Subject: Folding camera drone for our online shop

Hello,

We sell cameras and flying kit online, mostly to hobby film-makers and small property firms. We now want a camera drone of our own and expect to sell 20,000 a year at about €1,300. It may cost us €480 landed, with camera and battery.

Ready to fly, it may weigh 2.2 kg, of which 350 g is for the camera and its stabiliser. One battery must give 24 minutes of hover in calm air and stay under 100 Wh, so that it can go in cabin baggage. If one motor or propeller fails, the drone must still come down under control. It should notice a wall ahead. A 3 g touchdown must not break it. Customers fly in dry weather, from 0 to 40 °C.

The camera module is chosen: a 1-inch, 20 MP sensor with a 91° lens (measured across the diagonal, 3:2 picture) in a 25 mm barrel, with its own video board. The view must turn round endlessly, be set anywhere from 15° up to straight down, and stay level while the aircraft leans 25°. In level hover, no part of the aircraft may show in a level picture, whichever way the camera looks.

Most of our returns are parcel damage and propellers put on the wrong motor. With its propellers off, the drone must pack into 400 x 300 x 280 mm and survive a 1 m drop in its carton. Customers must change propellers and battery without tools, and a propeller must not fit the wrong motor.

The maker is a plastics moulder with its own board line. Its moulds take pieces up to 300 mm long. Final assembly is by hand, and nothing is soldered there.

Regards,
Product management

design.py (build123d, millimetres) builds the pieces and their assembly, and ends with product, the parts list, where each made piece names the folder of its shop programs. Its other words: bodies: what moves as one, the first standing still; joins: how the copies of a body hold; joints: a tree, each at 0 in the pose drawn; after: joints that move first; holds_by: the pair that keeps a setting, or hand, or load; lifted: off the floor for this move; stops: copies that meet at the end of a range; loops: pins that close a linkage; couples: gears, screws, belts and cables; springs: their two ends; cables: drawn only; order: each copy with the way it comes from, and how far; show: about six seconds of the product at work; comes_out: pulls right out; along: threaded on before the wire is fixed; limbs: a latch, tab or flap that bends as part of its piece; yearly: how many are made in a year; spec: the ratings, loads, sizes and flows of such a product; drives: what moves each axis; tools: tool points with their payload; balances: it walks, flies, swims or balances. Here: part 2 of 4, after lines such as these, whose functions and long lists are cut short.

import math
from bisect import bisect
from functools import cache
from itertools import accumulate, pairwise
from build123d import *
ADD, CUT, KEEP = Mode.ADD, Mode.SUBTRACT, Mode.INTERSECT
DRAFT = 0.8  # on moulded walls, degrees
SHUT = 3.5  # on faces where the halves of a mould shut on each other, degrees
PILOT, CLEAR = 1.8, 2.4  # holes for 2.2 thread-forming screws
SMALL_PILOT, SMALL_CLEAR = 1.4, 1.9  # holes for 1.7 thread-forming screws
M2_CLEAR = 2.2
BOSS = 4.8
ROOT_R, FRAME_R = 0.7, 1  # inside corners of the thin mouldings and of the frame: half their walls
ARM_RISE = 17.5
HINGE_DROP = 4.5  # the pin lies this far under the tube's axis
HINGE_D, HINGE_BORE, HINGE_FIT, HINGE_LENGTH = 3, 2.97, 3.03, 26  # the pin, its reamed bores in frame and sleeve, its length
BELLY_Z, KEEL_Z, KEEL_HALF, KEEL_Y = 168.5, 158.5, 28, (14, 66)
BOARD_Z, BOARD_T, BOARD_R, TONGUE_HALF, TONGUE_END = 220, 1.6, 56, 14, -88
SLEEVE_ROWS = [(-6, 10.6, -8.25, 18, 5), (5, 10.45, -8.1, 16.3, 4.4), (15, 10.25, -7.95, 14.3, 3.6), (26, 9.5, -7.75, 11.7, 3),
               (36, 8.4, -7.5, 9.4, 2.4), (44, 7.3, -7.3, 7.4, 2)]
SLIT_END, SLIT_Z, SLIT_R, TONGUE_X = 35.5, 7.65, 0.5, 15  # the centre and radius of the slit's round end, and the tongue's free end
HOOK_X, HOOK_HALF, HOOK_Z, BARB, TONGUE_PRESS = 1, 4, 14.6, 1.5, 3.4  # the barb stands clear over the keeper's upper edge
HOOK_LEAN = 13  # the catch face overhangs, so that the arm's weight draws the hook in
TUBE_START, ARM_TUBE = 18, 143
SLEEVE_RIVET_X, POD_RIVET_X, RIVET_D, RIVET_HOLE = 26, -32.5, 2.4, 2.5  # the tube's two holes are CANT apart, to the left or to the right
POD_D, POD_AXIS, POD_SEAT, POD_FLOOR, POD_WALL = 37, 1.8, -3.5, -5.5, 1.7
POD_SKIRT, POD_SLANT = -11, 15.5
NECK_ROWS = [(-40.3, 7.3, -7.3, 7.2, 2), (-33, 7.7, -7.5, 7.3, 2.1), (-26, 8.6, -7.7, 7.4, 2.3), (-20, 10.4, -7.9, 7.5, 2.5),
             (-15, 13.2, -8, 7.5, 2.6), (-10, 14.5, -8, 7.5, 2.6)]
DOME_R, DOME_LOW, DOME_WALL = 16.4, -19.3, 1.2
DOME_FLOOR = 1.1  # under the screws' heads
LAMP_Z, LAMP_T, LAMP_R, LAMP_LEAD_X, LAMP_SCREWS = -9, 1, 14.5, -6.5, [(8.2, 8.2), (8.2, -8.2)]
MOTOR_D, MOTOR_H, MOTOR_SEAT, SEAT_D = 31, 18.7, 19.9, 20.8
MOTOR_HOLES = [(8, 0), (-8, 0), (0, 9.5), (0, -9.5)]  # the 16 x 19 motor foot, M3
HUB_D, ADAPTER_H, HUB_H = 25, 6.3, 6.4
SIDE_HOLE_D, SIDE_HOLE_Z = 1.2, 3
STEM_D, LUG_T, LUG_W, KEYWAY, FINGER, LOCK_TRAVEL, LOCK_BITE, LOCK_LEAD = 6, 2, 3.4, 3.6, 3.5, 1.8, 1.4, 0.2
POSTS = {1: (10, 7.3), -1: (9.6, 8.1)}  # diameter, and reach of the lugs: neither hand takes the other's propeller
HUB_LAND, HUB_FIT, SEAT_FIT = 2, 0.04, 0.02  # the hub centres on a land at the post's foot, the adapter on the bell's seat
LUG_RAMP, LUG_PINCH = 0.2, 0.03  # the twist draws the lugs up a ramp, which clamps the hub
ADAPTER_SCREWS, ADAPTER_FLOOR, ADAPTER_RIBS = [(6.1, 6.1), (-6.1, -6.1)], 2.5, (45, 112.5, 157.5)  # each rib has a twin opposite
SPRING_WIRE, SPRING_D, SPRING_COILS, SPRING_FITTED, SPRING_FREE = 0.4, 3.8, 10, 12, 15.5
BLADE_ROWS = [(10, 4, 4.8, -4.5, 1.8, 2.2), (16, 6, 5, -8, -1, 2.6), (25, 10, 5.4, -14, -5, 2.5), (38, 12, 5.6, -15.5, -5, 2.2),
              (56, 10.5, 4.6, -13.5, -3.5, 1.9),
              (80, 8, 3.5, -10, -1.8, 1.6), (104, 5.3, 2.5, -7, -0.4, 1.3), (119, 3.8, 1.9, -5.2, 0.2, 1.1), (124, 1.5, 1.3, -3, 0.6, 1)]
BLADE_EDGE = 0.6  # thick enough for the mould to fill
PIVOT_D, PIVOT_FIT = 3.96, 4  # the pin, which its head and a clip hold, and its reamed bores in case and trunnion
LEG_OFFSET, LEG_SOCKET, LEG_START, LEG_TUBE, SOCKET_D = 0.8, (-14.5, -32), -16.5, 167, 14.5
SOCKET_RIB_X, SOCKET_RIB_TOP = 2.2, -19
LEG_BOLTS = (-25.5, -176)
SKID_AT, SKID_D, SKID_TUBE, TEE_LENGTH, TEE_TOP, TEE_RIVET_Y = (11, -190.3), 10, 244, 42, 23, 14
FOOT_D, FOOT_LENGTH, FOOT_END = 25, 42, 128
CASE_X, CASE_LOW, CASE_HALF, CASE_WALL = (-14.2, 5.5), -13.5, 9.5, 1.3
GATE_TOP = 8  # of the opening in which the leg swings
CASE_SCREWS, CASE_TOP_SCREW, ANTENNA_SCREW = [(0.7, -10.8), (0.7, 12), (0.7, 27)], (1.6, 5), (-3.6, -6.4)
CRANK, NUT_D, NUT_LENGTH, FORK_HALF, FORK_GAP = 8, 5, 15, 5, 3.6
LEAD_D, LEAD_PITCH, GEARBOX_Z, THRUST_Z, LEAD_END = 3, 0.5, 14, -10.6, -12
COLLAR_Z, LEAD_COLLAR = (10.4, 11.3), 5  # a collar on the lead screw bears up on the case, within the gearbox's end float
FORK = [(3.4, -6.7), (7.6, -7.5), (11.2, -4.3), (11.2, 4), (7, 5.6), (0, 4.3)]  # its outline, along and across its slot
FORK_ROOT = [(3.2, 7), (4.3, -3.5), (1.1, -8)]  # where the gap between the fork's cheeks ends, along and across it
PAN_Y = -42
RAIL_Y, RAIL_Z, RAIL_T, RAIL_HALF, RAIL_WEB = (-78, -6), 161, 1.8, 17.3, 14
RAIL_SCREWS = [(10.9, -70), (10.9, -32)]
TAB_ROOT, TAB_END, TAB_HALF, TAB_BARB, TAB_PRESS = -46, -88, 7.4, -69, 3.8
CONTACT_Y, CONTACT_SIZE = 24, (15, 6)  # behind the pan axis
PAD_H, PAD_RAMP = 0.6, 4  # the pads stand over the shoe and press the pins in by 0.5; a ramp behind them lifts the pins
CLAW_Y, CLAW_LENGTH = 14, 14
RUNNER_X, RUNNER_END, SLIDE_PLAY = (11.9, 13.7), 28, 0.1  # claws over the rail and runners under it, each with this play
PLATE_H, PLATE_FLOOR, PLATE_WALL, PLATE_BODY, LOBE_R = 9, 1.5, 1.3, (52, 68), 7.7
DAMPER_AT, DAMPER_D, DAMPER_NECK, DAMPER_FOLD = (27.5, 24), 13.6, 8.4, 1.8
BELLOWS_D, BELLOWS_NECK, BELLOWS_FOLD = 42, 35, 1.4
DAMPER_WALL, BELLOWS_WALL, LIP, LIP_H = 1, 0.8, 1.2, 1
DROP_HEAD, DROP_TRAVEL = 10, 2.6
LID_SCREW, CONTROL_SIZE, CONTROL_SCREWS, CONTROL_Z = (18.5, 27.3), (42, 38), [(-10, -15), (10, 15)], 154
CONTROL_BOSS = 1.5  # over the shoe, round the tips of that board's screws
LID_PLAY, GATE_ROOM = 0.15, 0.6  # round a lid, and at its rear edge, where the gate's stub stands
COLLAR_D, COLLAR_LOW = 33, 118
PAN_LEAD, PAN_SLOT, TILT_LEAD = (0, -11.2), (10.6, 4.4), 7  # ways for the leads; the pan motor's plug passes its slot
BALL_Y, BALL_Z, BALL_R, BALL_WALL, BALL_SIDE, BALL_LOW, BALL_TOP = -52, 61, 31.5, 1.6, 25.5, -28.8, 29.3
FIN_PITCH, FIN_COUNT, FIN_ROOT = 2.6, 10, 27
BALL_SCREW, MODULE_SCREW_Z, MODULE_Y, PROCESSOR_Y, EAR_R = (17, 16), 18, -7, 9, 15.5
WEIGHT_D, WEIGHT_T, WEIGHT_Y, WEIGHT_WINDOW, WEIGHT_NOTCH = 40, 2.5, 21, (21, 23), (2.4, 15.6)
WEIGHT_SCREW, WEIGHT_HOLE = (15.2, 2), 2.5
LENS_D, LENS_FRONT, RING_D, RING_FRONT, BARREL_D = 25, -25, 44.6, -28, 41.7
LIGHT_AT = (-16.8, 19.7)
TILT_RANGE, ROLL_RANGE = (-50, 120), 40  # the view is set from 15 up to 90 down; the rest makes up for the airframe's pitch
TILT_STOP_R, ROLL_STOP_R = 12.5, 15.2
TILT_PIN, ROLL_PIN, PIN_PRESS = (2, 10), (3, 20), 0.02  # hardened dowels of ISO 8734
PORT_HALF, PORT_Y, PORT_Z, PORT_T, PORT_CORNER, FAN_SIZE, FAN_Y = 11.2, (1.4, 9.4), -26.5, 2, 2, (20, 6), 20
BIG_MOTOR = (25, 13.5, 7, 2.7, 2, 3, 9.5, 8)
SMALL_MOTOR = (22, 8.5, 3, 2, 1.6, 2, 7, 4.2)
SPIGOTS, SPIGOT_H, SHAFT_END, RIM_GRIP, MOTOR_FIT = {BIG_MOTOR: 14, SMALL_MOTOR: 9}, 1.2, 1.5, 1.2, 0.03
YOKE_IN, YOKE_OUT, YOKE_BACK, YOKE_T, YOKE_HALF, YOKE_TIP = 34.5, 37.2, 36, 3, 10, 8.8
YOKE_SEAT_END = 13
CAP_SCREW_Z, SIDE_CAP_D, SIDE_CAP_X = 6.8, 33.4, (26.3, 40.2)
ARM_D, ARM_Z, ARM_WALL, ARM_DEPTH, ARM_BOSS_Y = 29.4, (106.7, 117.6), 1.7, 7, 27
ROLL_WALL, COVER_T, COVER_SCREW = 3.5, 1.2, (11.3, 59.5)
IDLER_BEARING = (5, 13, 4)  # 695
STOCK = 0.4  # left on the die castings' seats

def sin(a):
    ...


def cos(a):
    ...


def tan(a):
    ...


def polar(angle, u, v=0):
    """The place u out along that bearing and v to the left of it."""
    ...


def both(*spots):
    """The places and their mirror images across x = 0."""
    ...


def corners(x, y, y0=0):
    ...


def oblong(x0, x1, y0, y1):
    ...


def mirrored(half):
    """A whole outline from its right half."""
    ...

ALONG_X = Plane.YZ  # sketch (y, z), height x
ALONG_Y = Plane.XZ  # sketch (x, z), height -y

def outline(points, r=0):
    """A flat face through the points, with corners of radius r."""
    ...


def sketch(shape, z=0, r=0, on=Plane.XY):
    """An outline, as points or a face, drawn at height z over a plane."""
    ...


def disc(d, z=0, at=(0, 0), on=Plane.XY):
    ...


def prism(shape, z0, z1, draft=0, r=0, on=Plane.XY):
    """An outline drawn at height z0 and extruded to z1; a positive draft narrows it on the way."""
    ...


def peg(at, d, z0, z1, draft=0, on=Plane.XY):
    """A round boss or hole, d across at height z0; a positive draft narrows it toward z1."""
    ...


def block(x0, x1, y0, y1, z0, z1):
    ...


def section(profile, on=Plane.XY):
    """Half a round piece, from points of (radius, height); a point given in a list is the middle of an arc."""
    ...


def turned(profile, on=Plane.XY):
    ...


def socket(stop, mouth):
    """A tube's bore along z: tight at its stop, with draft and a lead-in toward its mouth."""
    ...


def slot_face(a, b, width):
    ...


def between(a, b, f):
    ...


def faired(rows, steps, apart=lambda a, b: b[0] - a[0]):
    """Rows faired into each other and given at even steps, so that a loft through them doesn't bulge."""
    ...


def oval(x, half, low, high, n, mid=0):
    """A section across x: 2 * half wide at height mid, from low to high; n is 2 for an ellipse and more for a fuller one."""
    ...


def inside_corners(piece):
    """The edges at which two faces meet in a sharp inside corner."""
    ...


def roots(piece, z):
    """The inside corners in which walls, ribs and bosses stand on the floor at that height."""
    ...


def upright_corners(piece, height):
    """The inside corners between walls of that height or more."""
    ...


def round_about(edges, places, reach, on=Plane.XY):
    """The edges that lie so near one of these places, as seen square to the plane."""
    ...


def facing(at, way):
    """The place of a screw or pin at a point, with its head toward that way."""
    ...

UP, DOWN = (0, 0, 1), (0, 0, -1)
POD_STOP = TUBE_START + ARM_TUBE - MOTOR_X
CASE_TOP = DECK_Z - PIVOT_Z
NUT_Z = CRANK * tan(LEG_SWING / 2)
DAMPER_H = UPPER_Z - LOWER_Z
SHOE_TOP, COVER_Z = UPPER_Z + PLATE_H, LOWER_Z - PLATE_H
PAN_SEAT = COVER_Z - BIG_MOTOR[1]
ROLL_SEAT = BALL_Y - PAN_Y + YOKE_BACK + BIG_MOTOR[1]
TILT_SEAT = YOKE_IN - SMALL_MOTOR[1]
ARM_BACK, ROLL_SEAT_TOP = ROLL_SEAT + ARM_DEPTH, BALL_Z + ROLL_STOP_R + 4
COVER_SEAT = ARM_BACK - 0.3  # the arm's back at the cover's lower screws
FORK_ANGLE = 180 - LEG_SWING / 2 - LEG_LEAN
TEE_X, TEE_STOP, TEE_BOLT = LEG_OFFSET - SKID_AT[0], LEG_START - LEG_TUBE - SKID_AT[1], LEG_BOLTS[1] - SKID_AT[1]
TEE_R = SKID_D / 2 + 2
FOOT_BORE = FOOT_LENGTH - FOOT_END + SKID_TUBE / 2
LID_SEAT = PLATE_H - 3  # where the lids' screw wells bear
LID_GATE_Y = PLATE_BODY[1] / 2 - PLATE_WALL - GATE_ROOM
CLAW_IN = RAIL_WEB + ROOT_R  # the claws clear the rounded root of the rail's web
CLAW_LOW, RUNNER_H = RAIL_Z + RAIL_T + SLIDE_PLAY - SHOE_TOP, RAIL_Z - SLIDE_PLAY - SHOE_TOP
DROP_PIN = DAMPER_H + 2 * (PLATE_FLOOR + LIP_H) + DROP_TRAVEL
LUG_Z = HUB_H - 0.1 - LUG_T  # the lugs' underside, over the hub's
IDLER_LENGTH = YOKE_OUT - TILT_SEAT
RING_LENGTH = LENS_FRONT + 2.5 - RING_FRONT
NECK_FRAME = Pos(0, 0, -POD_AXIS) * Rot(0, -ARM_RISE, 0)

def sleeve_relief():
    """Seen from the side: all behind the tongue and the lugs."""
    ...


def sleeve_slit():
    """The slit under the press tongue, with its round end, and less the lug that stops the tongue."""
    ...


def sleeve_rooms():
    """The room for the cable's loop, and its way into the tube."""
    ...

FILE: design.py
def hook_plan():
    """The hook as seen from above; the mould shuts along its leaning sides."""
    right = [(x, HOOK_HALF - 0.2 + (x - HOOK_X) * tan(SHUT)) for x in (-3, TONGUE_X + 2)]
    return prism([*right, *[(x, -y) for x, y in right[::-1]]], 10, 30)


@cache
def sleeve_moulding():
    """The sleeve before its hinge bore is drilled."""
    tip = HOOK_X + BARB * tan(HOOK_LEAN)
    hook = [(TONGUE_X + 1, HOOK_Z - 2.6), (TONGUE_X + 1, HOOK_Z - 0.17), (HOOK_X, HOOK_Z), (tip, HOOK_Z + BARB), (tip - 1, HOOK_Z + BARB),
            (-2.6, HOOK_Z - 0.4), (-2.6, HOOK_Z - 1.5)]
    with BuildPart() as sleeve:
        add(Solid.make_loft([oval(*row) for row in faired(SLEEVE_ROWS, 8)]))
        add(sleeve_relief(), mode=CUT)
        add(sleeve_slit(), mode=CUT)
        add(prism(hook, -6, 6, on=ALONG_Y) & hook_plan())
        add(sleeve_rooms(), mode=CUT)
        add(ALONG_X * socket(TUBE_START, SLEEVE_ROWS[-1][0]), mode=CUT)
        extrude(disc(RIVET_HOLE, -10, at=(SLEEVE_RIVET_X, 0)), 6, mode=CUT)
    return sleeve.part


@cache
def make_arm_sleeve():
    with BuildPart() as sleeve:
        add(sleeve_moulding())
        with Locations(ALONG_Y * Pos(0, -HINGE_DROP)):
            Hole(HINGE_FIT / 2)
    return sleeve.part


def pod_rooms():
    """The motor's recess above the floor and the lamp's room below it. Both open toward the mould's draw, which is square to the neck."""
    def room(d, floor, depth):
        ends = [(Pos(0, 0, floor + h) * slot_face((min(x, 0) - 0.1, 0), (max(x, 0) + 0.1, 0), d + 2 * abs(h) * tan(DRAFT))).outer_wire()
                for h, x in ((0, 0), (depth, -depth * tan(ARM_RISE + DRAFT)))]
        return Solid.make_loft(ends, ruled=True)

    return room(MOTOR_D, POD_SEAT, 4), room(POD_D - 2 * POD_WALL - 0.4, POD_FLOOR, -14)


def pod_bore():
    return NECK_FRAME * (ALONG_X * (socket(POD_STOP, NECK_ROWS[0][0]) + peg((0, 0), 8.8, POD_STOP, -13, 1.5)))


@cache
def pod_moulding():
    """The pod before its small holes are drilled."""
    r, taper = POD_D / 2, -ARM_RISE - 1
    with BuildPart() as pod:
        revolve(section([(0, 0), (r - 0.6, 0), (r, -0.6), (r, -18), (0, -18)]))
        split(bisect_by=Plane((0, 0, POD_SKIRT), z_dir=(-sin(POD_SLANT), 0, cos(POD_SLANT))))
        add(NECK_FRAME * Solid.make_loft([oval(*row) for row in faired(NECK_ROWS, 7)]) & block(-50, 0, -20, 20, -30, -0.1))
        add(list(pod_rooms()), mode=CUT)
        add([peg(at, BOSS - 0.8, LAMP_Z, POD_FLOOR + 0.2, taper) for at in LAMP_SCREWS])
        add([*[peg(at, 3.2, POD_FLOOR, POD_SEAT, taper) for at in MOTOR_HOLES], peg((0, 0), 6, POD_FLOOR, POD_SEAT, taper), pod_bore()], mode=CUT)
    return pod.part


@cache
def make_motor_pod():
    with BuildPart() as pod:
        add(pod_moulding())
        add([*[peg(at, PILOT, LAMP_Z, POD_SEAT) for at in LAMP_SCREWS], NECK_FRAME * peg((POD_RIVET_X, 0), RIVET_HOLE, -10, -4)], mode=CUT)
    return pod.part


def dome_body(depth=0):
    r, low, top = DOME_R - depth, DOME_LOW + depth, POD_FLOOR - 0.1
    return turned([(0, top), (r, top), (r - 0.6, -10.6 + depth / 4), [r - 3.2 + depth * 0.3, -15.7 + depth * 0.7], (7.5 - depth * 0.3, low + 1.1),
                   [4.6, low + 0.37], (1.5, low), (0, low)])


def dome_notch():
    return prism(mirrored([(4.8, -12), (5.2, 0)]), -20, -12, on=ALONG_X)


def dome_wells(d, top):
    # Two sunk screws hold dome and lamp board together
    return [peg(at, d, top, -22, -1) for at in LAMP_SCREWS]


@cache
def make_lamp_dome():
    seat = LAMP_Z - LAMP_T
    with BuildPart() as dome:
        add(dome_body())
        add(dome_body(DOME_WALL), mode=CUT)
        add(Compound(dome_wells(6.8, seat)) & dome_body(DOME_WALL / 2))
        add([*dome_wells(4.6, seat - DOME_FLOOR), dome_notch()], mode=CUT)
        with Locations(*LAMP_SCREWS):
            Hole(CLEAR / 2, 30)
    return dome.part


def lug_windows(hand):
    """Openings under the two lugs, for the mould."""
    (post, reach), ends = POSTS[hand], (ADAPTER_H + LUG_Z, ADAPTER_H - 2)
    flats = prism(oblong(0.5 - post / 2, post / 2 - 0.5, -LUG_W, LUG_W), *ends, 0.6)
    return list((prism(oblong(-reach - 0.1, reach + 0.1, -LUG_W / 2 - 0.1, LUG_W / 2 + 0.1), *ends, -SHUT) - flats).solids())


def adapter_rooms():
    return peg((0, 0), HUB_D - 2.8, 0, ADAPTER_H - 1.6, 1), peg((0, 0), STEM_D + 0.4, ADAPTER_H - 2, ADAPTER_H + HUB_H, 0.55)


def adapter_wells(d, low):
    return [peg(at, d, low, ADAPTER_H, -DRAFT) for at in ADAPTER_SCREWS]


@cache
def adapter_ribs():
    """They stand on the bell's seat, between its vents, and their toes reach down round its edge."""
    edge, roof = (SEAT_D + SEAT_FIT) / 2, ADAPTER_H - 1.5
    side = [(8, roof), (8.2, 0), (edge, 0), (edge, -0.7), (edge + 0.3, -1), (edge + 1.2, -1), (edge + 1.4, 0), (edge + 1.4, roof)]
    rib = prism(side, -1, 1, on=ALONG_Y) & prism(mirrored([(0.55, -1), (0.62, roof)]), 0, 15, on=ALONG_X)
    return [Rot(0, 0, a + half) * rib for a in ADAPTER_RIBS for half in (0, 180)]


@cache
def adapter_moulding(hand):
    """The adapter before its two side holes are drilled."""
    (post, reach), land = POSTS[hand], ADAPTER_H + HUB_LAND
    with BuildPart() as adapter:
        extrude(disc(HUB_D + 0.1), ADAPTER_H, taper=DRAFT)
        revolve(section([(0, ADAPTER_H), (post / 2, ADAPTER_H), (post / 2, land), (post / 2 - 0.1, ADAPTER_H + LUG_Z + LUG_T),
                         (0, ADAPTER_H + LUG_Z + LUG_T)]))
        extrude(sketch(oblong(-reach, reach, -LUG_W / 2, LUG_W / 2), ADAPTER_H + LUG_Z, r=0.6), LUG_T)
        add(list(adapter_rooms()), mode=CUT)
        add(adapter_wells(6, 0))
        add(adapter_ribs())
        add(adapter_wells(4.2, ADAPTER_FLOOR) + lug_windows(hand), mode=CUT)
        with Locations(*ADAPTER_SCREWS):
            Hole(M2_CLEAR / 2)
        add([block(-KEYWAY / 2 - 0.05, KEYWAY / 2 + 0.05, s * 5.15, s * 7.35, ADAPTER_H - 2, ADAPTER_H) for s in (1, -1)], mode=CUT)  # for the fingers
    return adapter.part


@cache
def make_adapter(hand):
    with BuildPart() as adapter:
        add(adapter_moulding(hand))
        add([peg((0, SIDE_HOLE_Z), SIDE_HOLE_D, s * 10, s * 14, on=ALONG_X) for s in (1, -1)], mode=CUT)
    return adapter.part


def make_lock_button():
    bar, top = ADAPTER_H - 1.6, ADAPTER_H + HUB_H + 1.2
    with BuildPart() as button:
        revolve(section([(0, top), (STEM_D / 2 - 0.9, top - 0.2), (STEM_D / 2 - 0.1, top - 0.9), (STEM_D / 2 + 0.05, LOCK_TRAVEL), (0, LOCK_TRAVEL)]))
        extrude(sketch(oblong(-FINGER / 2, FINGER / 2, -7.2, 7.2), bar - 1.5), 1.5)
        add([prism(oblong(-FINGER / 2, FINGER / 2, s * 5.3, s * 7.2), bar, ADAPTER_H + LOCK_BITE, 0.55) for s in (1, -1)])
        add(peg((0, 0), SPRING_D + 0.2, SPRING_FITTED, 0, -0.55), mode=CUT)
    return button.part


def make_lock_spring():
    with BuildPart() as spring:
        with BuildSketch():
            Circle(SPRING_D / 2)
            Circle(SPRING_D / 2 - SPRING_WIRE, mode=CUT)
        extrude(amount=SPRING_FITTED)
    return spring.part


def camber(row, share, face):
    """A point of a blade's section, that share of the chord behind the leading edge: on its back (1), its face (-1) or midway (0)."""
    r, lead_y, lead_z, trail_y, trail_z, thick = row
    y, z = between((lead_y, lead_z), (trail_y, trail_z), share)
    arch, depth = 0.035 * (lead_y - trail_y) * sin(180 * share), BLADE_EDGE + (thick - BLADE_EDGE) * sin(180 * share ** 0.75)
    return r, y, z + arch + face * depth / 2


def blade_edge(row, face):
    return Edge.make_spline([camber(row, k / 6, face) for k in range(7)], parameters=list(range(7)))


def blade_rows():
    return faired(BLADE_ROWS, 19)


def hub_holes(hand):
    """The bore with its keyways, the lugs' tracks above with a ramp at the locked end of each, and the groove that cores the hub out below."""
    (post, reach), floor, seat = POSTS[hand], LUG_Z - LUG_RAMP, LUG_Z + LUG_PINCH
    r, sweep, side = (post + HUB_FIT) / 2, math.hypot(reach, LUG_W / 2) + 0.2, hand * KEYWAY / 2
    bore = turned([(0, 0), (r + 0.2, 0), (r, 0.2), (r, HUB_LAND), (r + 0.15, HUB_H), (0, HUB_H)])
    key = prism(oblong(-KEYWAY / 2, KEYWAY / 2, -reach - 0.25, reach + 0.25), 0, HUB_H, -0.55)
    track = prism([(0, 0), *[polar(-hand * a, 12) for a in (0, 45, 90)]], floor, HUB_H) & peg((0, 0), 2 * sweep, 0, 9)
    track += prism(oblong(0, sweep + 0.1, -KEYWAY / 2, KEYWAY / 2), floor, HUB_H)
    track -= prism([(2 * side, floor - 1), (2 * side, seat), (-side, seat), (-2 * side, floor), (-2 * side, floor - 1)], 0, 12, on=ALONG_X)
    return [bore, key, track, Rot(0, 0, 180) * track], turned([(6.6, 0), (HUB_D / 2 - 1.4, 0), (HUB_D / 2 - 1.5, 2.6), (6.7, 2.6)])


@cache
def make_propeller(hand):
    """Hand 1 turns anticlockwise as seen from above."""
    sections = [Wire([blade_edge(row, 1), Edge.make_line(camber(row, 1, 1), camber(row, 1, -1)), blade_edge(row, -1),
                      Edge.make_line(camber(row, 0, -1), camber(row, 0, 1))]) for row in blade_rows()]
    blade = Solid.make_loft(sections)
    blade = blade if hand > 0 else blade.mirror(Plane.XZ)
    r = HUB_D / 2
    with BuildPart() as propeller:
        revolve(section([(0, 0), (r, 0), (r - 0.1, HUB_H - 0.5), (r - 0.6, HUB_H), (0, HUB_H)]))
        add([blade, Rot(0, 0, 180) * blade])
        above, groove = hub_holes(hand)
        for hole in (*above, groove):
            add(hole, mode=CUT)
    return propeller.part


# Legs

def case_rooms():
    """What is hollow in a retract case, seen from its split; y = 0 is the split and the half lies toward -y."""
    (inner, outer), w, deep = CASE_X, CASE_WALL, CASE_HALF - CASE_WALL
    room = prism([(inner + w - 0.2, -5.5), (inner + 4, CASE_LOW + 2), (outer - w, CASE_LOW + 2), (outer - w, CASE_TOP - w),
                  (inner + w - 0.2, CASE_TOP - w)], 0, deep, 0.55, on=ALONG_Y)
    gate = prism([(2.6, CASE_LOW - 1), (outer + 1, CASE_LOW - 1), (outer + 1, GATE_TOP), (2.6, GATE_TOP)], 0, FORK_HALF + 0.2, DRAFT, on=ALONG_Y)
    encoder = prism(oblong(-CRANK - 4.3, -CRANK + 4.3, CASE_TOP - 3, CASE_TOP + 1), 0, 6.5, DRAFT, on=ALONG_Y)
    return [room, gate, encoder]


def case_seats():
    """Half bores for the gearbox's boss, and for the lead screw's neck and tip."""
    return [peg((-CRANK, 0), 4.3, GEARBOX_Z - 1, GEARBOX_Z + 1), peg((-CRANK, 0), LEAD_D + 0.2, COLLAR_Z[1], GEARBOX_Z - 1),
            peg((-CRANK, 0), 2.2, LEAD_END - 0.3, THRUST_Z + 1)]


@cache
def retract_moulding(cover):
    """One half of a retract case, about the leg's pivot, before that is reamed. The cover has the screws' heads; the base is its mirror image."""
    (inner, outer), back, side = CASE_X, CASE_HALF - CASE_WALL + 0.3, FORK_HALF + 0.2
    ends = (-CRANK, -NUT_Z), (-CRANK, NUT_Z)
    with BuildPart() as case:
        extrude(sketch([(inner, -6), (inner + 3, CASE_LOW), (outer, CASE_LOW), (outer, CASE_TOP), (inner, CASE_TOP)], r=1.8, on=ALONG_Y), CASE_HALF,
                taper=0.55)
        add(case_rooms(), mode=CUT)
        add([peg((0, 0), 7.4, side, back, -DRAFT, ALONG_Y), peg(ANTENNA_SCREW, 3.6, side, back, -DRAFT, ALONG_Y),
             Pos(-0.2, 0) * prism(slot_face(*ends, NUT_D + 2.8), side, back, on=ALONG_Y)])
        extrude(sketch(oblong(-CRANK - 3.2, -CRANK + 2.6, CASE_LOW + 1.5, THRUST_Z), on=ALONG_Y), back)  # the thrust washer's seat
        add(prism([(inner + 0.8, -NUT_Z), (-CRANK - 3.2, THRUST_Z), (-CRANK + 2.6, THRUST_Z), (ANTENNA_SCREW[0], -NUT_Z)], side, back,
                  on=ALONG_Y))  # joins the track's end to the seat and the wall
        add([peg(at, 3.8, 0, back, -0.55, ALONG_Y) for at in CASE_SCREWS]
            + [peg(at, 5.6, side + 0.3, back, on=ALONG_Y) & block(-9, 5, -20, 0, CASE_LOW + 0.5, 40) for at in CASE_SCREWS if cover])
        extrude(sketch(oblong(inner + 0.5, -1.6, COLLAR_Z[1] + 0.08, GEARBOX_Z - 0.08), on=ALONG_Y), back, taper=-0.55)  # over the collar, under the gearbox
        add([block(inner + 0.5, -1.6, -back, -6.05, z, z + 1.3) for z in (GEARBOX_Z + 3, GEARBOX_Z + 19)])  # the motor's cradle
        add(prism(oblong(5.1 - CRANK, 6.3 - CRANK, GEARBOX_Z - 0.5, GEARBOX_Z + 10), 0, back, -0.55, on=ALONG_Y))
        extrude(sketch(oblong(CASE_TOP_SCREW[0] - 2, outer - 1, CASE_TOP - 6.5, CASE_TOP - 0.5), CASE_TOP_SCREW[1] - 2, on=ALONG_Y),
                back + 2 - CASE_TOP_SCREW[1], taper=-0.55)
        add([prism(slot_face(*ends, NUT_D + 0.2), 0, NUT_LENGTH / 2 + 0.3, on=ALONG_Y), *case_seats()], mode=CUT)  # the nut's track
        add([peg((0, 0), PIVOT_FIT - 0.5, 0, CASE_HALF, on=ALONG_Y), peg(ANTENNA_SCREW, SMALL_PILOT, 0, CASE_HALF, on=ALONG_Y),
             peg((CASE_TOP_SCREW[0], -CASE_TOP_SCREW[1]), PILOT, CASE_TOP - 5.4, CASE_TOP)], mode=CUT)
        if cover:
            add([peg(at, d, low, CASE_HALF, on=ALONG_Y) for at in CASE_SCREWS for d, low in ((SMALL_CLEAR, 0), (3.5, CASE_HALF - 2.5))], mode=CUT)
        else:
            add([peg(at, SMALL_PILOT, 0, 6, on=ALONG_Y) for at in CASE_SCREWS], mode=CUT)
            mirror(about=Plane.XZ, mode=Mode.REPLACE)
    return case.part


@cache
def make_retract_case(cover):
    with BuildPart() as case:
        add(retract_moulding(cover))
        with Locations(ALONG_Y * Pos(0, 0, CASE_HALF)):
            Hole(PIVOT_FIT / 2)
    return case.part


def fork_gap():
    return prism([polar(FORK_ANGLE, *p) for p in (*FORK_ROOT, (30, FORK_ROOT[-1][1]), (30, FORK_ROOT[0][1]))], -FORK_GAP / 2, FORK_GAP / 2,
                 on=ALONG_Y)


def leg_bore(x, stop, mouth):
    return Pos(x, 0) * socket(stop, mouth)


def bolt_pads(x, z):
    """Flats for a cross bolt's head and nut."""
    return peg((0, z), 5.4, x - SOCKET_D / 2 - 0.3, x + SOCKET_D / 2 + 0.3, on=ALONG_X)


@cache
def trunnion_moulding():
    """The trunnion before its bore is reamed. The fork's upper prong carries the aircraft, the lower one only the raised leg."""
    top, mouth = LEG_SOCKET
    fork = [polar(FORK_ANGLE, *p) for p in FORK]
    shape = [(LEG_OFFSET - 3.7, top - 1), (LEG_OFFSET + 6, top - 1), (LEG_OFFSET + 5.2, -9), *fork, (-2.4, -5.5)]
    with BuildPart() as trunnion:
        add([prism(shape, 0, s * FORK_HALF, DRAFT, on=ALONG_Y) for s in (1, -1)])
        add([prism([(LEG_OFFSET - 2.1, top + 0.6), (LEG_OFFSET + 4.2, top + 0.6), (LEG_OFFSET + 3.6, -9), (2.8, -4.2), (-0.8, -4.2)], s * 1,
                   s * FORK_HALF, -DRAFT, r=0.8, on=ALONG_Y) for s in (1, -1)], mode=CUT)
        add(Pos(LEG_OFFSET, 0) * turned([(0, top), (SOCKET_D / 2 - 0.8, top), (SOCKET_D / 2, top - 0.8), (SOCKET_D / 2, mouth), (0, mouth)]))
        add(bolt_pads(LEG_OFFSET, LEG_BOLTS[0]))
        add([prism(slot_face((x, SOCKET_RIB_TOP), (x, mouth + 0.8), 1.2), s * 6, s * (SOCKET_D / 2 + 0.3), 5, on=ALONG_Y)
             for x in (LEG_OFFSET - SOCKET_RIB_X, LEG_OFFSET + SOCKET_RIB_X) for s in (1, -1)])
        add([fork_gap(), prism(slot_face(polar(FORK_ANGLE, CRANK - 0.2), polar(FORK_ANGLE, 14), NUT_D + 0.15), -6, 6, on=ALONG_Y)], mode=CUT)
        add(leg_bore(LEG_OFFSET, LEG_START, mouth), mode=CUT)
        with Locations(ALONG_Y):
            Hole(PIVOT_FIT / 2 - 0.25)
        with Locations(ALONG_X * Pos(0, LEG_BOLTS[0])):
            Hole(M2_CLEAR / 2)
    return trunnion.part


@cache
def make_trunnion():
    with BuildPart() as trunnion:
        add(trunnion_moulding())
        with Locations(ALONG_Y):
            Hole(PIVOT_FIT / 2)
    return trunnion.part


PIVOT_END = -CASE_HALF - 1.5
PIVOT_PROFILE = [(0, PIVOT_END), (PIVOT_D / 2 - 0.4, PIVOT_END), (PIVOT_D / 2, PIVOT_END + 0.42), (PIVOT_D / 2, CASE_HALF), (2.7, CASE_HALF),
                 (2.7, CASE_HALF + 0.5), (2.4, CASE_HALF + 0.8), (1.2, CASE_HALF + 0.8), (0, CASE_HALF - 0.4)]


def make_leg_pivot():
    with BuildPart() as pivot:
        revolve(section(PIVOT_PROFILE))
    return pivot.part


def make_lead_nut():
    with BuildPart() as nut:
        Cylinder(NUT_D / 2, NUT_LENGTH)
        chamfer(nut.edges().filter_by(GeomType.CIRCLE), 0.3)
        with Locations(Plane.XZ):
            Hole(LEAD_D / 2)
    return nut.part

@cache
def make_tee():
    """The T-joint, about the skid's axis, with its fin pointing inboard."""
    fin = [(-29, TEE_STOP - 0.2), (-29.5, TEE_STOP - 1.6), (-4, -7.8), (0, -5), (0, TEE_STOP - 0.2)]
    half = TEE_LENGTH / 2
    with BuildPart() as tee:
        revolve(section([(0, -half), (TEE_R - 0.8, -half), (TEE_R - 0.3, 0.5 - half), (TEE_R, 0), (TEE_R - 0.3, half - 0.5), (TEE_R - 0.8, half),
                         (0, half)], ALONG_Y), Axis.Y)
        add(Pos(TEE_X, 0) * turned([(0, TEE_STOP - 1.8), (SOCKET_D / 2, TEE_STOP - 1.8), (SOCKET_D / 2, TEE_TOP - 0.5), (SOCKET_D / 2 - 0.5, TEE_TOP),
                                    (0, TEE_TOP)]))
        add([prism(fin, 0, s * 4.5, DRAFT, on=ALONG_Y) for s in (1, -1)] + [bolt_pads(TEE_X, TEE_BOLT)])
        add([prism([(-23.5, TEE_STOP - 2.6), (-7.3, -4.3), (-7.3, TEE_STOP - 2.6)], s * 0.9, s * 4.5, -DRAFT, r=0.6, on=ALONG_Y) for s in (1, -1)],
            mode=CUT)
        add([peg((0, 0), SKID_D + 0.06, 0, s * half, -0.52, ALONG_Y) for s in (1, -1)] + [leg_bore(TEE_X, TEE_STOP, TEE_TOP),
                peg((0, TEE_BOLT), M2_CLEAR, -20, 2, on=ALONG_X)], mode=CUT)
        add([peg((0, s * TEE_RIVET_Y), RIVET_HOLE, 3, 9) for s in (1, -1)], mode=CUT)
    return tee.part


def make_foot():
    r = FOOT_D / 2
    with BuildPart() as foot:
        revolve(section([(0, 0), (r - 3, 0), [r - 0.88, 0.88], (r, 3), (r - 0.4, FOOT_LENGTH - 4), [r - 1.6, FOOT_LENGTH - 1.2],
                         (r - 4.4, FOOT_LENGTH), (0, FOOT_LENGTH)]))
        extrude(disc(SKID_D - 0.8), FOOT_BORE, mode=CUT)
    return foot.part


# Gimbal mount; the plates and their lids have their origin on the pan axis.

def tab_slots():
    return [block(s * TAB_HALF, s * (TAB_HALF + 1.1), RAIL_Y[0] - 1, TAB_ROOT, RAIL_Z - 1, RAIL_Z + RAIL_T + ROOT_R) for s in (1, -1)]


def contact_window(y, z):
    return prism(oblong(-CONTACT_SIZE[0] / 2 - 0.05, CONTACT_SIZE[0] / 2 + 0.05, y - CONTACT_SIZE[1] / 2 - 0.05, y + CONTACT_SIZE[1] / 2 + 0.05),
                 z - 3, z + 3)


def make_gimbal_rail():
    (front, back), top, stop = RAIL_Y, RAIL_Z + RAIL_T, PAN_Y + CLAW_Y + CLAW_LENGTH / 2
    web = [(RAIL_WEB, front), (RAIL_WEB, back), (-RAIL_WEB, back), (-RAIL_WEB, front), (1.5 - RAIL_WEB, front), (1.5 - RAIL_WEB, back - 1.5),
           (RAIL_WEB - 1.5, back - 1.5), (RAIL_WEB - 1.5, front)]
    with BuildPart() as rail:
        extrude(sketch(mirrored([(TAB_HALF, TAB_END), (TAB_HALF, front), (RAIL_HALF - 1.5, front), (RAIL_HALF, front + 4), (RAIL_HALF, stop),
                                 (RAIL_HALF + 2.5, stop), (RAIL_HALF + 2.5, back)]), RAIL_Z), top - RAIL_Z)
        add([prism(web, top, BELLY_Z, DRAFT), prism(oblong(-TAB_HALF, TAB_HALF, TAB_END, TAB_END + 1.6), top, top + 2.9)])
        fillet(upright_corners(rail, 4), 2 * ROOT_R)
        add([peg(at, 4.4, top, BELLY_Z, DRAFT) for at in both(*RAIL_SCREWS)])
        fillet(roots(rail, top), ROOT_R)
        extrude(sketch([(TAB_BARB - 4, RAIL_Z), (TAB_BARB - 0.8, RAIL_Z - 1.9), (TAB_BARB, RAIL_Z - 1.9), (TAB_BARB, RAIL_Z)], 0.5 - TAB_HALF,
                       on=ALONG_X), 2 * TAB_HALF - 1)
        add([*tab_slots(), contact_window(PAN_Y + CONTACT_Y, RAIL_Z), *[peg(at, PILOT, top - 0.3, BELLY_Z) for at in both(*RAIL_SCREWS)]], mode=CUT)
    return rail.part


def plate_outline(less=0):
    with BuildSketch() as plan:
        RectangleRounded(*PLATE_BODY, 12)
        with Locations(*corners(*DAMPER_AT)):
            Circle(LOBE_R)
        fillet([v for v in plan.vertices() if any(abs(math.dist((v.X, v.Y), at) - LOBE_R) < 0.01
                                                  for at in corners(*DAMPER_AT)) and abs(v.X) < DAMPER_AT[0]], 3)
    return Face(plan.face().outer_wire().offset_2d(-less)) if less else plan.face()


def plate_room():
    return prism(plate_outline(PLATE_WALL), PLATE_H, PLATE_FLOOR, DRAFT)


@cache
def make_damper_plate():
    with BuildPart() as plate:
        extrude(sketch(plate_outline(), PLATE_H), -PLATE_H, taper=DRAFT)
        add(plate_room(), mode=CUT)
        add([peg(at, 4, LID_SEAT, 1, -DRAFT) for at in corners(*LID_SCREW)])
        fillet(roots(plate, PLATE_FLOOR), ROOT_R)
        with Locations(*corners(*LID_SCREW)):
            add(peg((0, 0), SMALL_PILOT, PLATE_FLOOR, LID_SEAT), mode=CUT)
        with BuildSketch():
            Circle(BELLOWS_NECK / 2)
            with Locations(*corners(*DAMPER_AT)):
                Circle(DAMPER_NECK / 2)
        extrude(amount=PLATE_FLOOR, mode=CUT)
    return plate.part


def plate_lid():
    """A lid for a damper plate, with its outer face at z = 0 and the plate below."""
    with BuildPart() as lid:
        extrude(sketch(plate_outline(PLATE_WALL + LID_PLAY)), -PLATE_FLOOR)
        split(bisect_by=ALONG_Y.offset(-LID_GATE_Y))
        add([peg(at, 6, LID_SEAT - PLATE_H, -1, -DRAFT) for at in corners(*LID_SCREW)])
        with Locations(*corners(*LID_SCREW)):
            CounterBoreHole(SMALL_CLEAR / 2, 1.8, 1.7)
    return lid.part


def claw_windows():
    between_claws = prism(oblong(-RAIL_HALF - 0.15, RAIL_HALF + 0.15, -30, 30), CLAW_LOW, -PLATE_FLOOR, -0.55)
    return [prism(oblong(s * (CLAW_IN - 0.1), s * (RAIL_HALF + 1), y - CLAW_LENGTH / 2 - 0.1, y + CLAW_LENGTH / 2 + 0.1), CLAW_LOW, -PLATE_FLOOR, -SHUT)
            & between_claws for s in (1, -1) for y in (-CLAW_Y, CLAW_Y)]


@cache
def make_gimbal_shoe():
    ridge, seat, pads = TAB_BARB + 0.1 - PAN_Y, CONTROL_Z + 1 - SHOE_TOP, CONTACT_Y + CONTACT_SIZE[1] / 2
    with BuildPart() as shoe:
        add(plate_lid())
        add([prism(oblong(s * CLAW_IN, s * (RAIL_HALF + 2.2), y - CLAW_LENGTH / 2, y + CLAW_LENGTH / 2), 0, CLAW_LOW + 1.8, 0.55)
             for s in (1, -1) for y in (-CLAW_Y, CLAW_Y)])
        add([block(s * CLAW_IN, s * (RAIL_HALF + 2), -CLAW_Y + CLAW_LENGTH / 2 - 1, CLAW_Y - CLAW_LENGTH / 2 + 1, 0, 1.2) for s in (1, -1)])
        runner = mirrored([(RUNNER_END, 0), (RUNNER_END - 0.2, RUNNER_H - 1.2), (RUNNER_END - 4, RUNNER_H)])  # with a lead-in at each end
        add([prism(runner, s * RUNNER_X[0], s * RUNNER_X[1], on=ALONG_X) for s in (1, -1)])
        extrude(sketch([(ridge, 0), (ridge, 2.2), (ridge + 0.8, 2.2), (ridge + 4, 0)], -8.5, on=ALONG_X), 17)  # the rail's barb drops in front of this ridge
        extrude(sketch([(pads, 0), (pads, PAD_H), (pads + 0.5, PAD_H), (pads + PAD_RAMP, 0)], on=ALONG_X), CONTACT_SIZE[0] / 2, both=True)
        add([peg(at, 4, *ends) for at in CONTROL_SCREWS for ends in ((seat, -1, -DRAFT), (0, CONTROL_BOSS))])
        add([*claw_windows(), contact_window(CONTACT_Y, 0), *[peg(at, SMALL_PILOT, seat, CONTROL_BOSS) for at in CONTROL_SCREWS]], mode=CUT)
    return shoe.part


def motor_screws(motor, radius):
    return [polar(90 + 360 * k / motor[5], radius) for k in range(motor[5])]


@cache
def make_pan_cover():
    with BuildPart() as cover:
        add(plate_lid())
        r, high = COLLAR_D / 2, COVER_Z - COLLAR_LOW
        revolve(section([(r - 1.5, 0), (r + 0.1, 0), (r, high), (r - 1.4, high)]))
        fillet(roots(cover, 0), ROOT_R)
        with Locations(*motor_screws(BIG_MOTOR, BIG_MOTOR[6])):
            Hole(M2_CLEAR / 2)
        with BuildSketch():
            with Locations(PAN_LEAD):
                RectangleRounded(*PAN_SLOT, 1)
            Circle(SPIGOTS[BIG_MOTOR] / 2 + 0.05)
        extrude(amount=-PLATE_FLOOR, mode=CUT)
    return cover.part


def ribbed(root, crest, z0, z1, ribs):
    """The profile of round ribs from z0 to z1."""
    step = (z1 - z0) / ribs
    return [(root, z0), *[p for k in range(ribs) for p in ([crest, z0 + (k + 0.5) * step], (root, z0 + (k + 1) * step))]]


def folded_room(d, neck, fold, ribs, wall):
    """The room in a damper or bellows: its wall follows the ribs at an even thickness."""
    crest, root, step, bore = d / 2, d / 2 - fold, DAMPER_H / ribs, neck / 2 - 1
    radius = (fold ** 2 + step ** 2 / 4) / (2 * fold)
    r, half = crest - radius + (radius - fold) * (1 - wall / radius), step / 2 * (1 - wall / radius)
    folds = [p for k in range(ribs) for z in [(k + 0.5) * step] for p in ((r, z - half), [crest - wall, z], (r, z + half), [root - wall, z + step / 2])]
    end = PLATE_FLOOR + LIP_H
    return turned([(0, -end), (bore, -end), (bore, step / 2 - half), *folds[:-1], (bore, DAMPER_H - step / 2 + half), (bore, DAMPER_H + end),
                   (0, DAMPER_H + end)])


def make_folded(d, neck, fold, ribs, wall):
    """A hollow ribbed tube, with a lip at each end that buttons through a plate."""
    r = neck / 2
    foot = [(0, -PLATE_FLOOR - LIP_H), (r + LIP - 0.5, -PLATE_FLOOR - LIP_H), (r + LIP, 0.5 - PLATE_FLOOR - LIP_H), (r + LIP, -PLATE_FLOOR),
            (r, -PLATE_FLOOR), (r, 0)]
    with BuildPart() as tube:
        revolve(section([*foot, *ribbed(d / 2 - fold, d / 2, 0, DAMPER_H, ribs), *[(x, DAMPER_H - z) for x, z in foot[::-1]]]))
        add(folded_room(d, neck, fold, ribs, wall), mode=CUT)
    return tube.part


DAMPER, BELLOWS = (DAMPER_D, DAMPER_NECK, DAMPER_FOLD, 3, DAMPER_WALL), (BELLOWS_D, BELLOWS_NECK, BELLOWS_FOLD, 4, BELLOWS_WALL)


def make_damper():
    return make_folded(*DAMPER)


def make_bellows():
    return make_folded(*BELLOWS)


def make_drop_pin():
    """Its shoulder sits in the damper's upper neck; its shank leaves the lower one free to sway."""
    head, neck = DROP_HEAD / 2, DAMPER_NECK / 2 - 1.02
    with BuildPart() as pin:
        revolve(section([(0, -1.3), (neck - 1.3, -1.3), (neck - 1.2, 1.2), (head, 1.2), (head, 0), (neck, 0), (neck, -2.5), (2, -2.5),
                         (1.75, -DROP_PIN), (0, -DROP_PIN)]))
        extrude(disc(SMALL_PILOT, -DROP_PIN), 6.5, mode=CUT)
    return pin.part


# Gimbal links

def arm_back(more=0):
    """The pan arm's top and back edge as seen from the side."""
    r = 12 + more
    return [(ARM_BACK - 13 + r * sin(a), ARM_Z[1] - 12 + r * cos(a)) for a in (0, 44, 89)]


def arm_side(depth):
    """The pan arm as seen from the side, or with a depth the trough in it."""
    front, low = ROLL_SEAT - STOCK - 0.5 + depth * 1.5, ARM_Z[0] + depth
    face = outline([(-20, low), (front, low), (front + 0.75, 40), (70, 40), (70, 125), (-20, 125)])
    return prism(face.fillet_2d(9 + depth, [v for v in face.vertices() if abs(v.X - front) < 0.01]), -20, 20, on=ALONG_X)


def arm_plan(depth):
    """The pan arm as seen from above and from the front; it narrows downward."""
    r, lean = ARM_D / 2 - depth, 1
    foot = r - (ARM_Z[1] - BALL_Z) * tan(lean)
    plan = prism(slot_face((0, 0), (0, 70), 2 * r), ARM_Z[1], 40, lean)
    return plan & (block(-20, 20, -20, 60, BALL_Z, 125) + peg((0, BALL_Z), 2 * foot + 0.4, -60, 0, on=ALONG_Y))


def arm_trough():
    """The wall is thicker behind the roll motor and its stop pin, and two pads take the cover's lower screws."""
    wall, (x, z) = ROLL_SEAT + ROLL_WALL, COVER_SCREW
    thick = prism([(20, 40), (wall + 0.35, 40), (wall - 0.05, ROLL_SEAT_TOP), (20, ROLL_SEAT_TOP + 20)], -20, 20, on=ALONG_X)
    pads = [prism(oblong(s * (x - 2), s * 20, 20, 60), z + 2.5, 40, -1) for s in (1, -1)]
    return (arm_side(ARM_WALL) & arm_plan(ARM_WALL)) - thick - pads


def behind_arm(more=0):
    top, middle, back = arm_back(more)
    edges = [Edge.make_three_point_arc(top, middle, back),
             *[Edge.make_line(a, b) for a, b in pairwise([back, (ARM_BACK + more, 40), (90, 40), (90, 140), (-40, 140), (-40, top[1]), top])]]
    return prism(Face(Wire(edges)), -40, 40, on=ALONG_X)


@cache
def pan_arm_casting():
    with BuildPart() as arm:
        add(arm_side(0) & arm_plan(0))
        add([arm_trough(), behind_arm()], mode=CUT)
        add([peg(at, 5.4, PAN_SEAT + STOCK, ARM_Z[0] + 1, -3) for at in motor_screws(BIG_MOTOR, -BIG_MOTOR[7])]
            + [peg((0, ARM_BOSS_Y), 4.6, ARM_Z[1], ARM_Z[0] + 1, -3)])
        pad = prism(oblong(BIG_MOTOR[0] / 2 - STOCK, ARM_D / 2 - 1, -1.5, 1.5), PAN_SEAT + RIM_GRIP, ARM_Z[0] + 1, -3)  # centres the rotor
        add([Rot(0, 0, a) * pad for a in (15, 165, 270)])
    return arm.part


def sink(at, way):
    """A countersunk hole for an M2 screw of ISO 10642."""
    return facing(at, way) * turned([(0, 1.1), (3.4, 1.1), (1.1, -1.2), (1.1, -6), (0, -6)])


ROLL_HOLES = [(ROLL_STOP_R, ROLL_PIN[0] - PIN_PRESS), (BIG_MOTOR[6], 3), (0, 6)]  # height over the axis, diameter: stop pin, motor lead, other leads
RIM_SEAT, SPIGOT_SEAT, SPIGOT_DEPTH = BIG_MOTOR[0] + MOTOR_FIT, SPIGOTS[BIG_MOTOR], SPIGOT_H + 0.2


@cache
def make_pan_arm():
    with BuildPart() as arm:
        add(pan_arm_casting())
        extrude(disc(RIM_SEAT, PAN_SEAT), 2 * RIM_GRIP, mode=CUT)  # the pan motor's seat
        add(block(-20, 20, 20, ROLL_SEAT, 40, ROLL_SEAT_TOP), mode=CUT)  # the roll motor's seat
        extrude(disc(SPIGOT_SEAT, -ROLL_SEAT, (0, BALL_Z), ALONG_Y), -SPIGOT_DEPTH, mode=CUT)
        add([sink((x, ROLL_SEAT + ROLL_WALL, BALL_Z + z), (0, 1, 0)) for x, z in motor_screws(BIG_MOTOR, -BIG_MOTOR[6])], mode=CUT)
        add([peg((0, BALL_Z + z), d, -ROLL_SEAT - 5, -ROLL_SEAT, on=ALONG_Y) for z, d in ROLL_HOLES]
            + [peg(at, 2, -ARM_BACK - 1, 4.5 - COVER_SEAT, on=ALONG_Y) for at in both(COVER_SCREW)], mode=CUT)
        add([sink((x, y, ARM_Z[0]), DOWN) for x, y in motor_screws(BIG_MOTOR, -BIG_MOTOR[7])] + [peg((0, ARM_BOSS_Y), 2, ARM_Z[1] - 5.5, ARM_Z[1])],
            mode=CUT)
    return arm.part


def make_arm_cover():
    with BuildPart() as cover:
        add(behind_arm() - behind_arm(COVER_T))
        add(Pos(0, 0, 2) * arm_plan(0), mode=KEEP)
        add([block(-20, 20, -30, COLLAR_D / 2 + 0.6, 100, 130), peg((0, ARM_BOSS_Y), M2_CLEAR, ARM_Z[1] - 1, 125),
             *[peg(at, M2_CLEAR, -40, -60, on=ALONG_Y) for at in both(COVER_SCREW)]], mode=CUT)
    return cover.part


def yoke_plan(inner):
    """The yoke's outer or inner face as seen from above, filled."""
    x, back = (YOKE_IN - STOCK, YOKE_BACK - YOKE_T) if inner else (YOKE_OUT, YOKE_BACK)
    lean = tan(0.6 if inner else -0.6)  # the arms thin toward their tips
    face = outline(mirrored([(x + 24 * lean, -24), (x - 14 * lean, 14 - inner), (20 - 1.3 * inner, back)]))
    return prism(face.fillet_2d(11 - 2.8 * inner, [v for v in face.vertices() if v.Y > 0]), -30, 30)


def yoke_lugs():
    """Four lugs on the yoke's back, bored to the roll rotor's rim."""
    lug = oblong(BIG_MOTOR[0] / 2 - STOCK, BIG_MOTOR[0] / 2 + 1.6, -1.5, 1.5)
    return [prism([polar(a, *p) for p in lug], -YOKE_BACK - RIM_GRIP, 0.5 - YOKE_BACK, -2, on=ALONG_Y) for a in (33, 147, 213, 327)]


@cache
def yoke_casting():
    with BuildPart() as yoke:
        with BuildSketch(Plane.YZ):
            with BuildLine():
                Polyline((0, YOKE_TIP), (YOKE_BACK + 1, YOKE_HALF), (YOKE_BACK + 1, -YOKE_HALF), (0, -YOKE_TIP))
                ThreePointArc((0, YOKE_TIP), (-YOKE_TIP, 0), (0, -YOKE_TIP))
            make_face()
        extrude(amount=45, both=True)
        add(yoke_plan(False), mode=KEEP)
        add(yoke_plan(True), mode=CUT)
        add(yoke_lugs())
    return yoke.part


def yoke_holes():
    """Holes through the yoke's arms: side, y, z, diameter."""
    return [*[(s, 0, z, 1.6) for s in (1, -1) for z in (CAP_SCREW_Z, -CAP_SCREW_Z)], *[(1, y, 0, 1.8) for y in (SMALL_MOTOR[6], -SMALL_MOTOR[6])],
            (1, 0, 0, SPIGOTS[SMALL_MOTOR]), (-1, TILT_LEAD, 0, 3), (-1, 0, 0, IDLER_BEARING[0]),
            (-1, TILT_STOP_R, 0, TILT_PIN[0] - PIN_PRESS)]


@cache
def make_yoke():
    with BuildPart() as yoke:
        add(yoke_casting())
        add(block(-YOKE_IN, YOKE_IN, -20, YOKE_SEAT_END, -20, 20), mode=CUT)  # seats of the tilt motor and the idler
        extrude(disc(RIM_SEAT, -YOKE_BACK, on=ALONG_Y), -2 * RIM_GRIP, mode=CUT)
        add([peg((y, z), d, s * 30, s * 40, on=ALONG_X) for s, y, z, d in yoke_holes()], mode=CUT)
        add([sink((z, YOKE_BACK - YOKE_T, x), (0, -1, 0)) for x, z in motor_screws(BIG_MOTOR, BIG_MOTOR[7])] + [peg((0, 0), 6, -40, -30, on=ALONG_Y)],
            mode=CUT)
    return yoke.part


IDLER_PROFILE = [(1.5, 0.6), (3.5, 0.6), (3.5, 0), (IDLER_BEARING[0] / 2 + 0.01, 0), (IDLER_BEARING[0] / 2 + 0.01, -4), (IDLER_BEARING[0] / 2, -4.5),
                 (IDLER_BEARING[0] / 2, 0.3 - IDLER_LENGTH), (IDLER_BEARING[0] / 2 - 0.3, -IDLER_LENGTH), (1.5, -IDLER_LENGTH)]


def make_idler():
    with BuildPart() as idler:
        revolve(section(IDLER_PROFILE))
    return idler.part


def cap_body(depth=0):
    (rim, end), r = SIDE_CAP_X, SIDE_CAP_D / 2 - depth
    if depth:
        return turned([(0, rim), (r, rim), [r - 0.9, rim + 5.5], (r - 4.3, end - 3), (r - 5, end - depth), (0, end - depth)])
    return turned([(0, rim), (r, rim), [r - 0.95, rim + 5.7], (r - 4, end - 3), (r - 4.7, end - 3), (r - 4.8, end - 1.4), [r - 5.3, end - 0.5],
                   (r - 6.8, end), (0, end)])


def cap_notch():
    return prism(oblong(6.5, 22, -YOKE_TIP - 0.7, YOKE_TIP + 0.7), YOKE_OUT + 0.4, SIDE_CAP_X[0], -DRAFT)


@cache
def make_side_cap():
    """Along z; its notch, toward +x, takes the yoke's arm."""
    end, screws = SIDE_CAP_X[1], [(0, CAP_SCREW_Z), (0, -CAP_SCREW_Z)]
    with BuildPart() as cap:
        add(cap_body())
        add([cap_body(1.1), cap_notch()], mode=CUT)
        add([peg(at, 5.4, YOKE_OUT, end - 0.5) for at in screws])
        with Locations(*[(*at, end) for at in screws]):
            CounterBoreHole(0.9, 1.7, 1.5)
    return cap.part


# Camera

def ball_body(side, depth=0):
    """The front (-1) or rear (1) half of the ball, or the room in it."""
    top = FIN_ROOT - depth if depth else BALL_TOP
    with BuildPart() as ball:
        revolve(section([(0, 0), (r := BALL_R - depth, 0), [r * cos(45), -side * r * sin(45)], (r * cos(87), -side * r * sin(87)),
                         (0, -side * r * sin(87))], ALONG_Y), Axis.Y)
        add(prism(oblong(depth - BALL_SIDE, BALL_SIDE - depth, BALL_LOW + depth, top), 0, -side * 35, DRAFT, on=ALONG_Y), mode=KEEP)
    return ball.part


def fin_places():
    return [(k - (FIN_COUNT - 1) / 2) * FIN_PITCH for k in range(FIN_COUNT)]


def fin_grooves(side):
    return [prism(oblong(x - 0.55, x + 0.55, FIN_ROOT, 33), 0, -side * 17, -0.6, on=ALONG_Y) for x in fin_places()]


def ears(more=0):
    """The rear half's side walls reach forward round the tilt axis."""
    inner, outer = BALL_SIDE - BALL_WALL - 9 * more, BALL_SIDE + 9 * more
    return [peg((0, 0), 2 * (EAR_R + more), s * 20, s * outer, on=ALONG_X)
            & prism([(s * inner, 0), (s * 30, 0), (s * 30, -20), (s * (inner + 20 * tan(0.6)), -20)], -20, 20) for s in (1, -1)]


def front_room():
    return (ball_body(-1, BALL_WALL) & block(-40, 40, LENS_FRONT + BALL_WALL, 0, -40, 40)) + peg((0, 0), BARREL_D - 2 * BALL_WALL, 15,
            -LENS_FRONT - BALL_WALL, DRAFT, ALONG_Y)


@cache
def make_camera_front():
    module = [(0, MODULE_SCREW_Z), (0, -MODULE_SCREW_Z)]
    with BuildPart() as front:
        add(ball_body(-1) & block(-40, 40, LENS_FRONT + 2.6, 0, -40, 40))
        revolve(section([(0, 20), (BARREL_D / 2, 20), (BARREL_D / 2, -LENS_FRONT), (19, -LENS_FRONT), (18.6, 1.2 - LENS_FRONT),
                         (LENS_D / 2 + 1.2, 1.2 - LENS_FRONT), (0, 1.2 - LENS_FRONT)], ALONG_Y), Axis.Y)
        add([front_room(), *fin_grooves(-1), *ears(0.1)], mode=CUT)
        add(Compound([peg(at, 3.8, 0, 26, -0.55, ALONG_Y) for at in corners(*BALL_SCREW)]) & ball_body(-1, BALL_WALL / 2))
        add([peg(at, 3.8, -MODULE_Y, -LENS_FRONT - 1, -0.55, ALONG_Y) for at in module])
        add([peg(at, SMALL_PILOT + 0.05, 0, 7, 0.55, ALONG_Y) for at in corners(*BALL_SCREW)]
            + [peg(at, SMALL_PILOT + 0.05, -MODULE_Y, 6 - MODULE_Y, 0.55, ALONG_Y) for at in module], mode=CUT)
        add([peg((0, 0), LENS_D + 0.3, 20, 30, on=ALONG_Y), peg(LIGHT_AT, 2.1, 8, 25, on=ALONG_Y)], mode=CUT)
    return front.part


TILT_LUGS = [polar(a, TILT_STOP_R) for a in (12 - TILT_RANGE[0], -12 - TILT_RANGE[1])]  # y, z


def ball_wells(d, low):
    return [peg(at, d, -low, -30, -0.55, ALONG_Y) for at in corners(*BALL_SCREW)]


def port_outline(more=0):
    """The opening under the card slot and the micro-USB socket."""
    return oblong(-PORT_HALF - more, PORT_HALF + more, PORT_Y[0] - more, PORT_Y[1] + more)


def port_opening():
    return prism(port_outline(), PORT_Z + 1, BALL_LOW - 1, -DRAFT, r=PORT_CORNER)


def ball_vents():
    """The fan draws through slots in the back and blows out between the fins."""
    inlets = [prism(slot_face((x, -9), (x, 9), 1.8), -25, -33, -0.6, on=ALONG_Y) for x in (-7.2, -3.6, 0, 3.6, 7.2)]
    return inlets + [prism(oblong(x - 0.58, x + 0.58, FIN_ROOT - 3.4, 33), -4, -24, -0.6, on=ALONG_Y) for x in fin_places()[1:-1]]


def rear_room():
    """Its ceiling leans, so that the blades for the outlets shut on it."""
    with BuildPart() as room:
        add(ball_body(1, BALL_WALL))
        split(bisect_by=Plane((0, 0, FIN_ROOT - BALL_WALL), z_dir=(0, -sin(SHUT), -cos(SHUT))))
        fillet(room.edges().filter_by(lambda edge: abs(edge.center().X) > BALL_SIDE - BALL_WALL - 0.5 and edge.center().Y > 1), BALL_WALL)
    return room.part


@cache
def camera_rear_moulding():
    """The rear half before the seat of the tilt motor's shaft is drilled."""
    board, (bore, outer, width) = [(0, MODULE_SCREW_Z), (0, -MODULE_SCREW_Z)], IDLER_BEARING
    with BuildPart() as rear:
        add(ball_body(1))
        add([rear_room(), *fin_grooves(1), port_opening()], mode=CUT)
        add(ball_vents(), mode=CUT)
        add(ears())
        bosses = [*ball_wells(5.6, 0), *[peg(at, 3.8, -PROCESSOR_Y, -30, -0.55, ALONG_Y) for at in board],
                  *[peg(at, BOSS, -WEIGHT_Y, -30, -0.55, ALONG_Y) for at in both(WEIGHT_SCREW)]]
        add(Compound(bosses) & ball_body(1, BALL_WALL / 2))
        fillet(round_about(inside_corners(rear), [*corners(*BALL_SCREW), *board, *both(WEIGHT_SCREW)], 3.3, ALONG_Y), ROOT_R)
        add([peg(at, PILOT, -WEIGHT_Y, -WEIGHT_Y - 5.1, on=ALONG_Y) for at in both(WEIGHT_SCREW)], mode=CUT)
        add([peg((0, 0), 15, BALL_SIDE - 0.5, TILT_SEAT, on=ALONG_X), peg((0, 0), outer + 3, 0.5 - BALL_SIDE, -TILT_SEAT - width, DRAFT, ALONG_X),
             *[peg(at, 3.1, 0.5 - BALL_SIDE, -BALL_SIDE - 4, DRAFT, ALONG_X) for at in TILT_LUGS]])
        fillet(round_about(inside_corners(rear), [(0, 0)], TILT_STOP_R + 2, ALONG_X).filter_by(lambda edge: edge.center().X < 0), ROOT_R)
        add(ball_wells(3.5, 2) + [peg(at, SMALL_CLEAR, 0, -3, on=ALONG_Y) for at in corners(*BALL_SCREW)]
            + [peg(at, SMALL_PILOT + 0.05, -PROCESSOR_Y, -PROCESSOR_Y - 6, 0.55, ALONG_Y) for at in board], mode=CUT)
        add([peg((0, 0), outer - 0.08, -TILT_SEAT, -35, on=ALONG_X), peg((0, 0), outer - 1.4, -20, -30, on=ALONG_X),
             *[peg((0, s * SMALL_MOTOR[7]), 1.8, 20, 30, on=ALONG_X) for s in (1, -1)]], mode=CUT)
    return rear.part


TILT_SEAT_D = SMALL_MOTOR[2] + 1


@cache
def make_camera_rear():
    with BuildPart() as rear:
        add(camera_rear_moulding())
        extrude(disc(TILT_SEAT_D, 20, on=ALONG_X), 10, mode=CUT)
    return rear.part


def make_balance_plate():
    """The notch and the flat clear the video board's bosses; the flat also brings the weight up to the axis."""
    (half, foot), r = WEIGHT_NOTCH, WEIGHT_D / 2
    with BuildPart() as plate:
        with BuildSketch():
            Circle(r)
            RectangleRounded(*WEIGHT_WINDOW, 1, mode=CUT)
            with Locations((0, r)):
                RectangleRounded(2 * half, 2 * (r - foot), 2, mode=CUT)
            with Locations((0, -r)):
                Rectangle(WEIGHT_D, 2 * (r - foot), mode=CUT)
            with Locations(*both(WEIGHT_SCREW)):
                Circle(WEIGHT_HOLE / 2, mode=CUT)
        extrude(amount=WEIGHT_T)
    return plate.part


def port_cover_outline():
    """A little larger than its opening. Its corners stand clear of the ball for a fingernail."""
    return port_outline(0.35)


def make_port_cover():
    with BuildPart() as cover:
        extrude(sketch(port_cover_outline(), PORT_Z, r=PORT_CORNER), -PORT_T)
    return cover.part


RING_PROFILE = [(BARREL_D / 2 + 0.05, 0), (RING_D / 2, 0), (RING_D / 2, RING_LENGTH - 1), (RING_D / 2 - 1, RING_LENGTH), (19.9, RING_LENGTH),
                (19.4, RING_LENGTH - 0.5), (19.4, 2.5), (BARREL_D / 2 + 0.05, 2.5)]


def make_lens_ring():
    with BuildPart() as ring:
        revolve(section(RING_PROFILE))
    return ring.part


# Boards

def bare_board(face, thickness, holes):
    with BuildPart() as board:
        extrude(sketch(face), thickness)
        for at, d in holes:
            with Locations(at):
                Hole(d / 2)
    return board.part


MAIN_OUTLINE = mirrored([(TONGUE_HALF, TONGUE_END), (TONGUE_HALF, -BOARD_R), *[polar(a, BOARD_R / cos(15)) for a in range(-45, 76, 30)]])
LAMP_OUTLINE = [(-9, -11), *[polar(a, LAMP_R) for a in range(-105, 106, 30)], (-9, 11)]
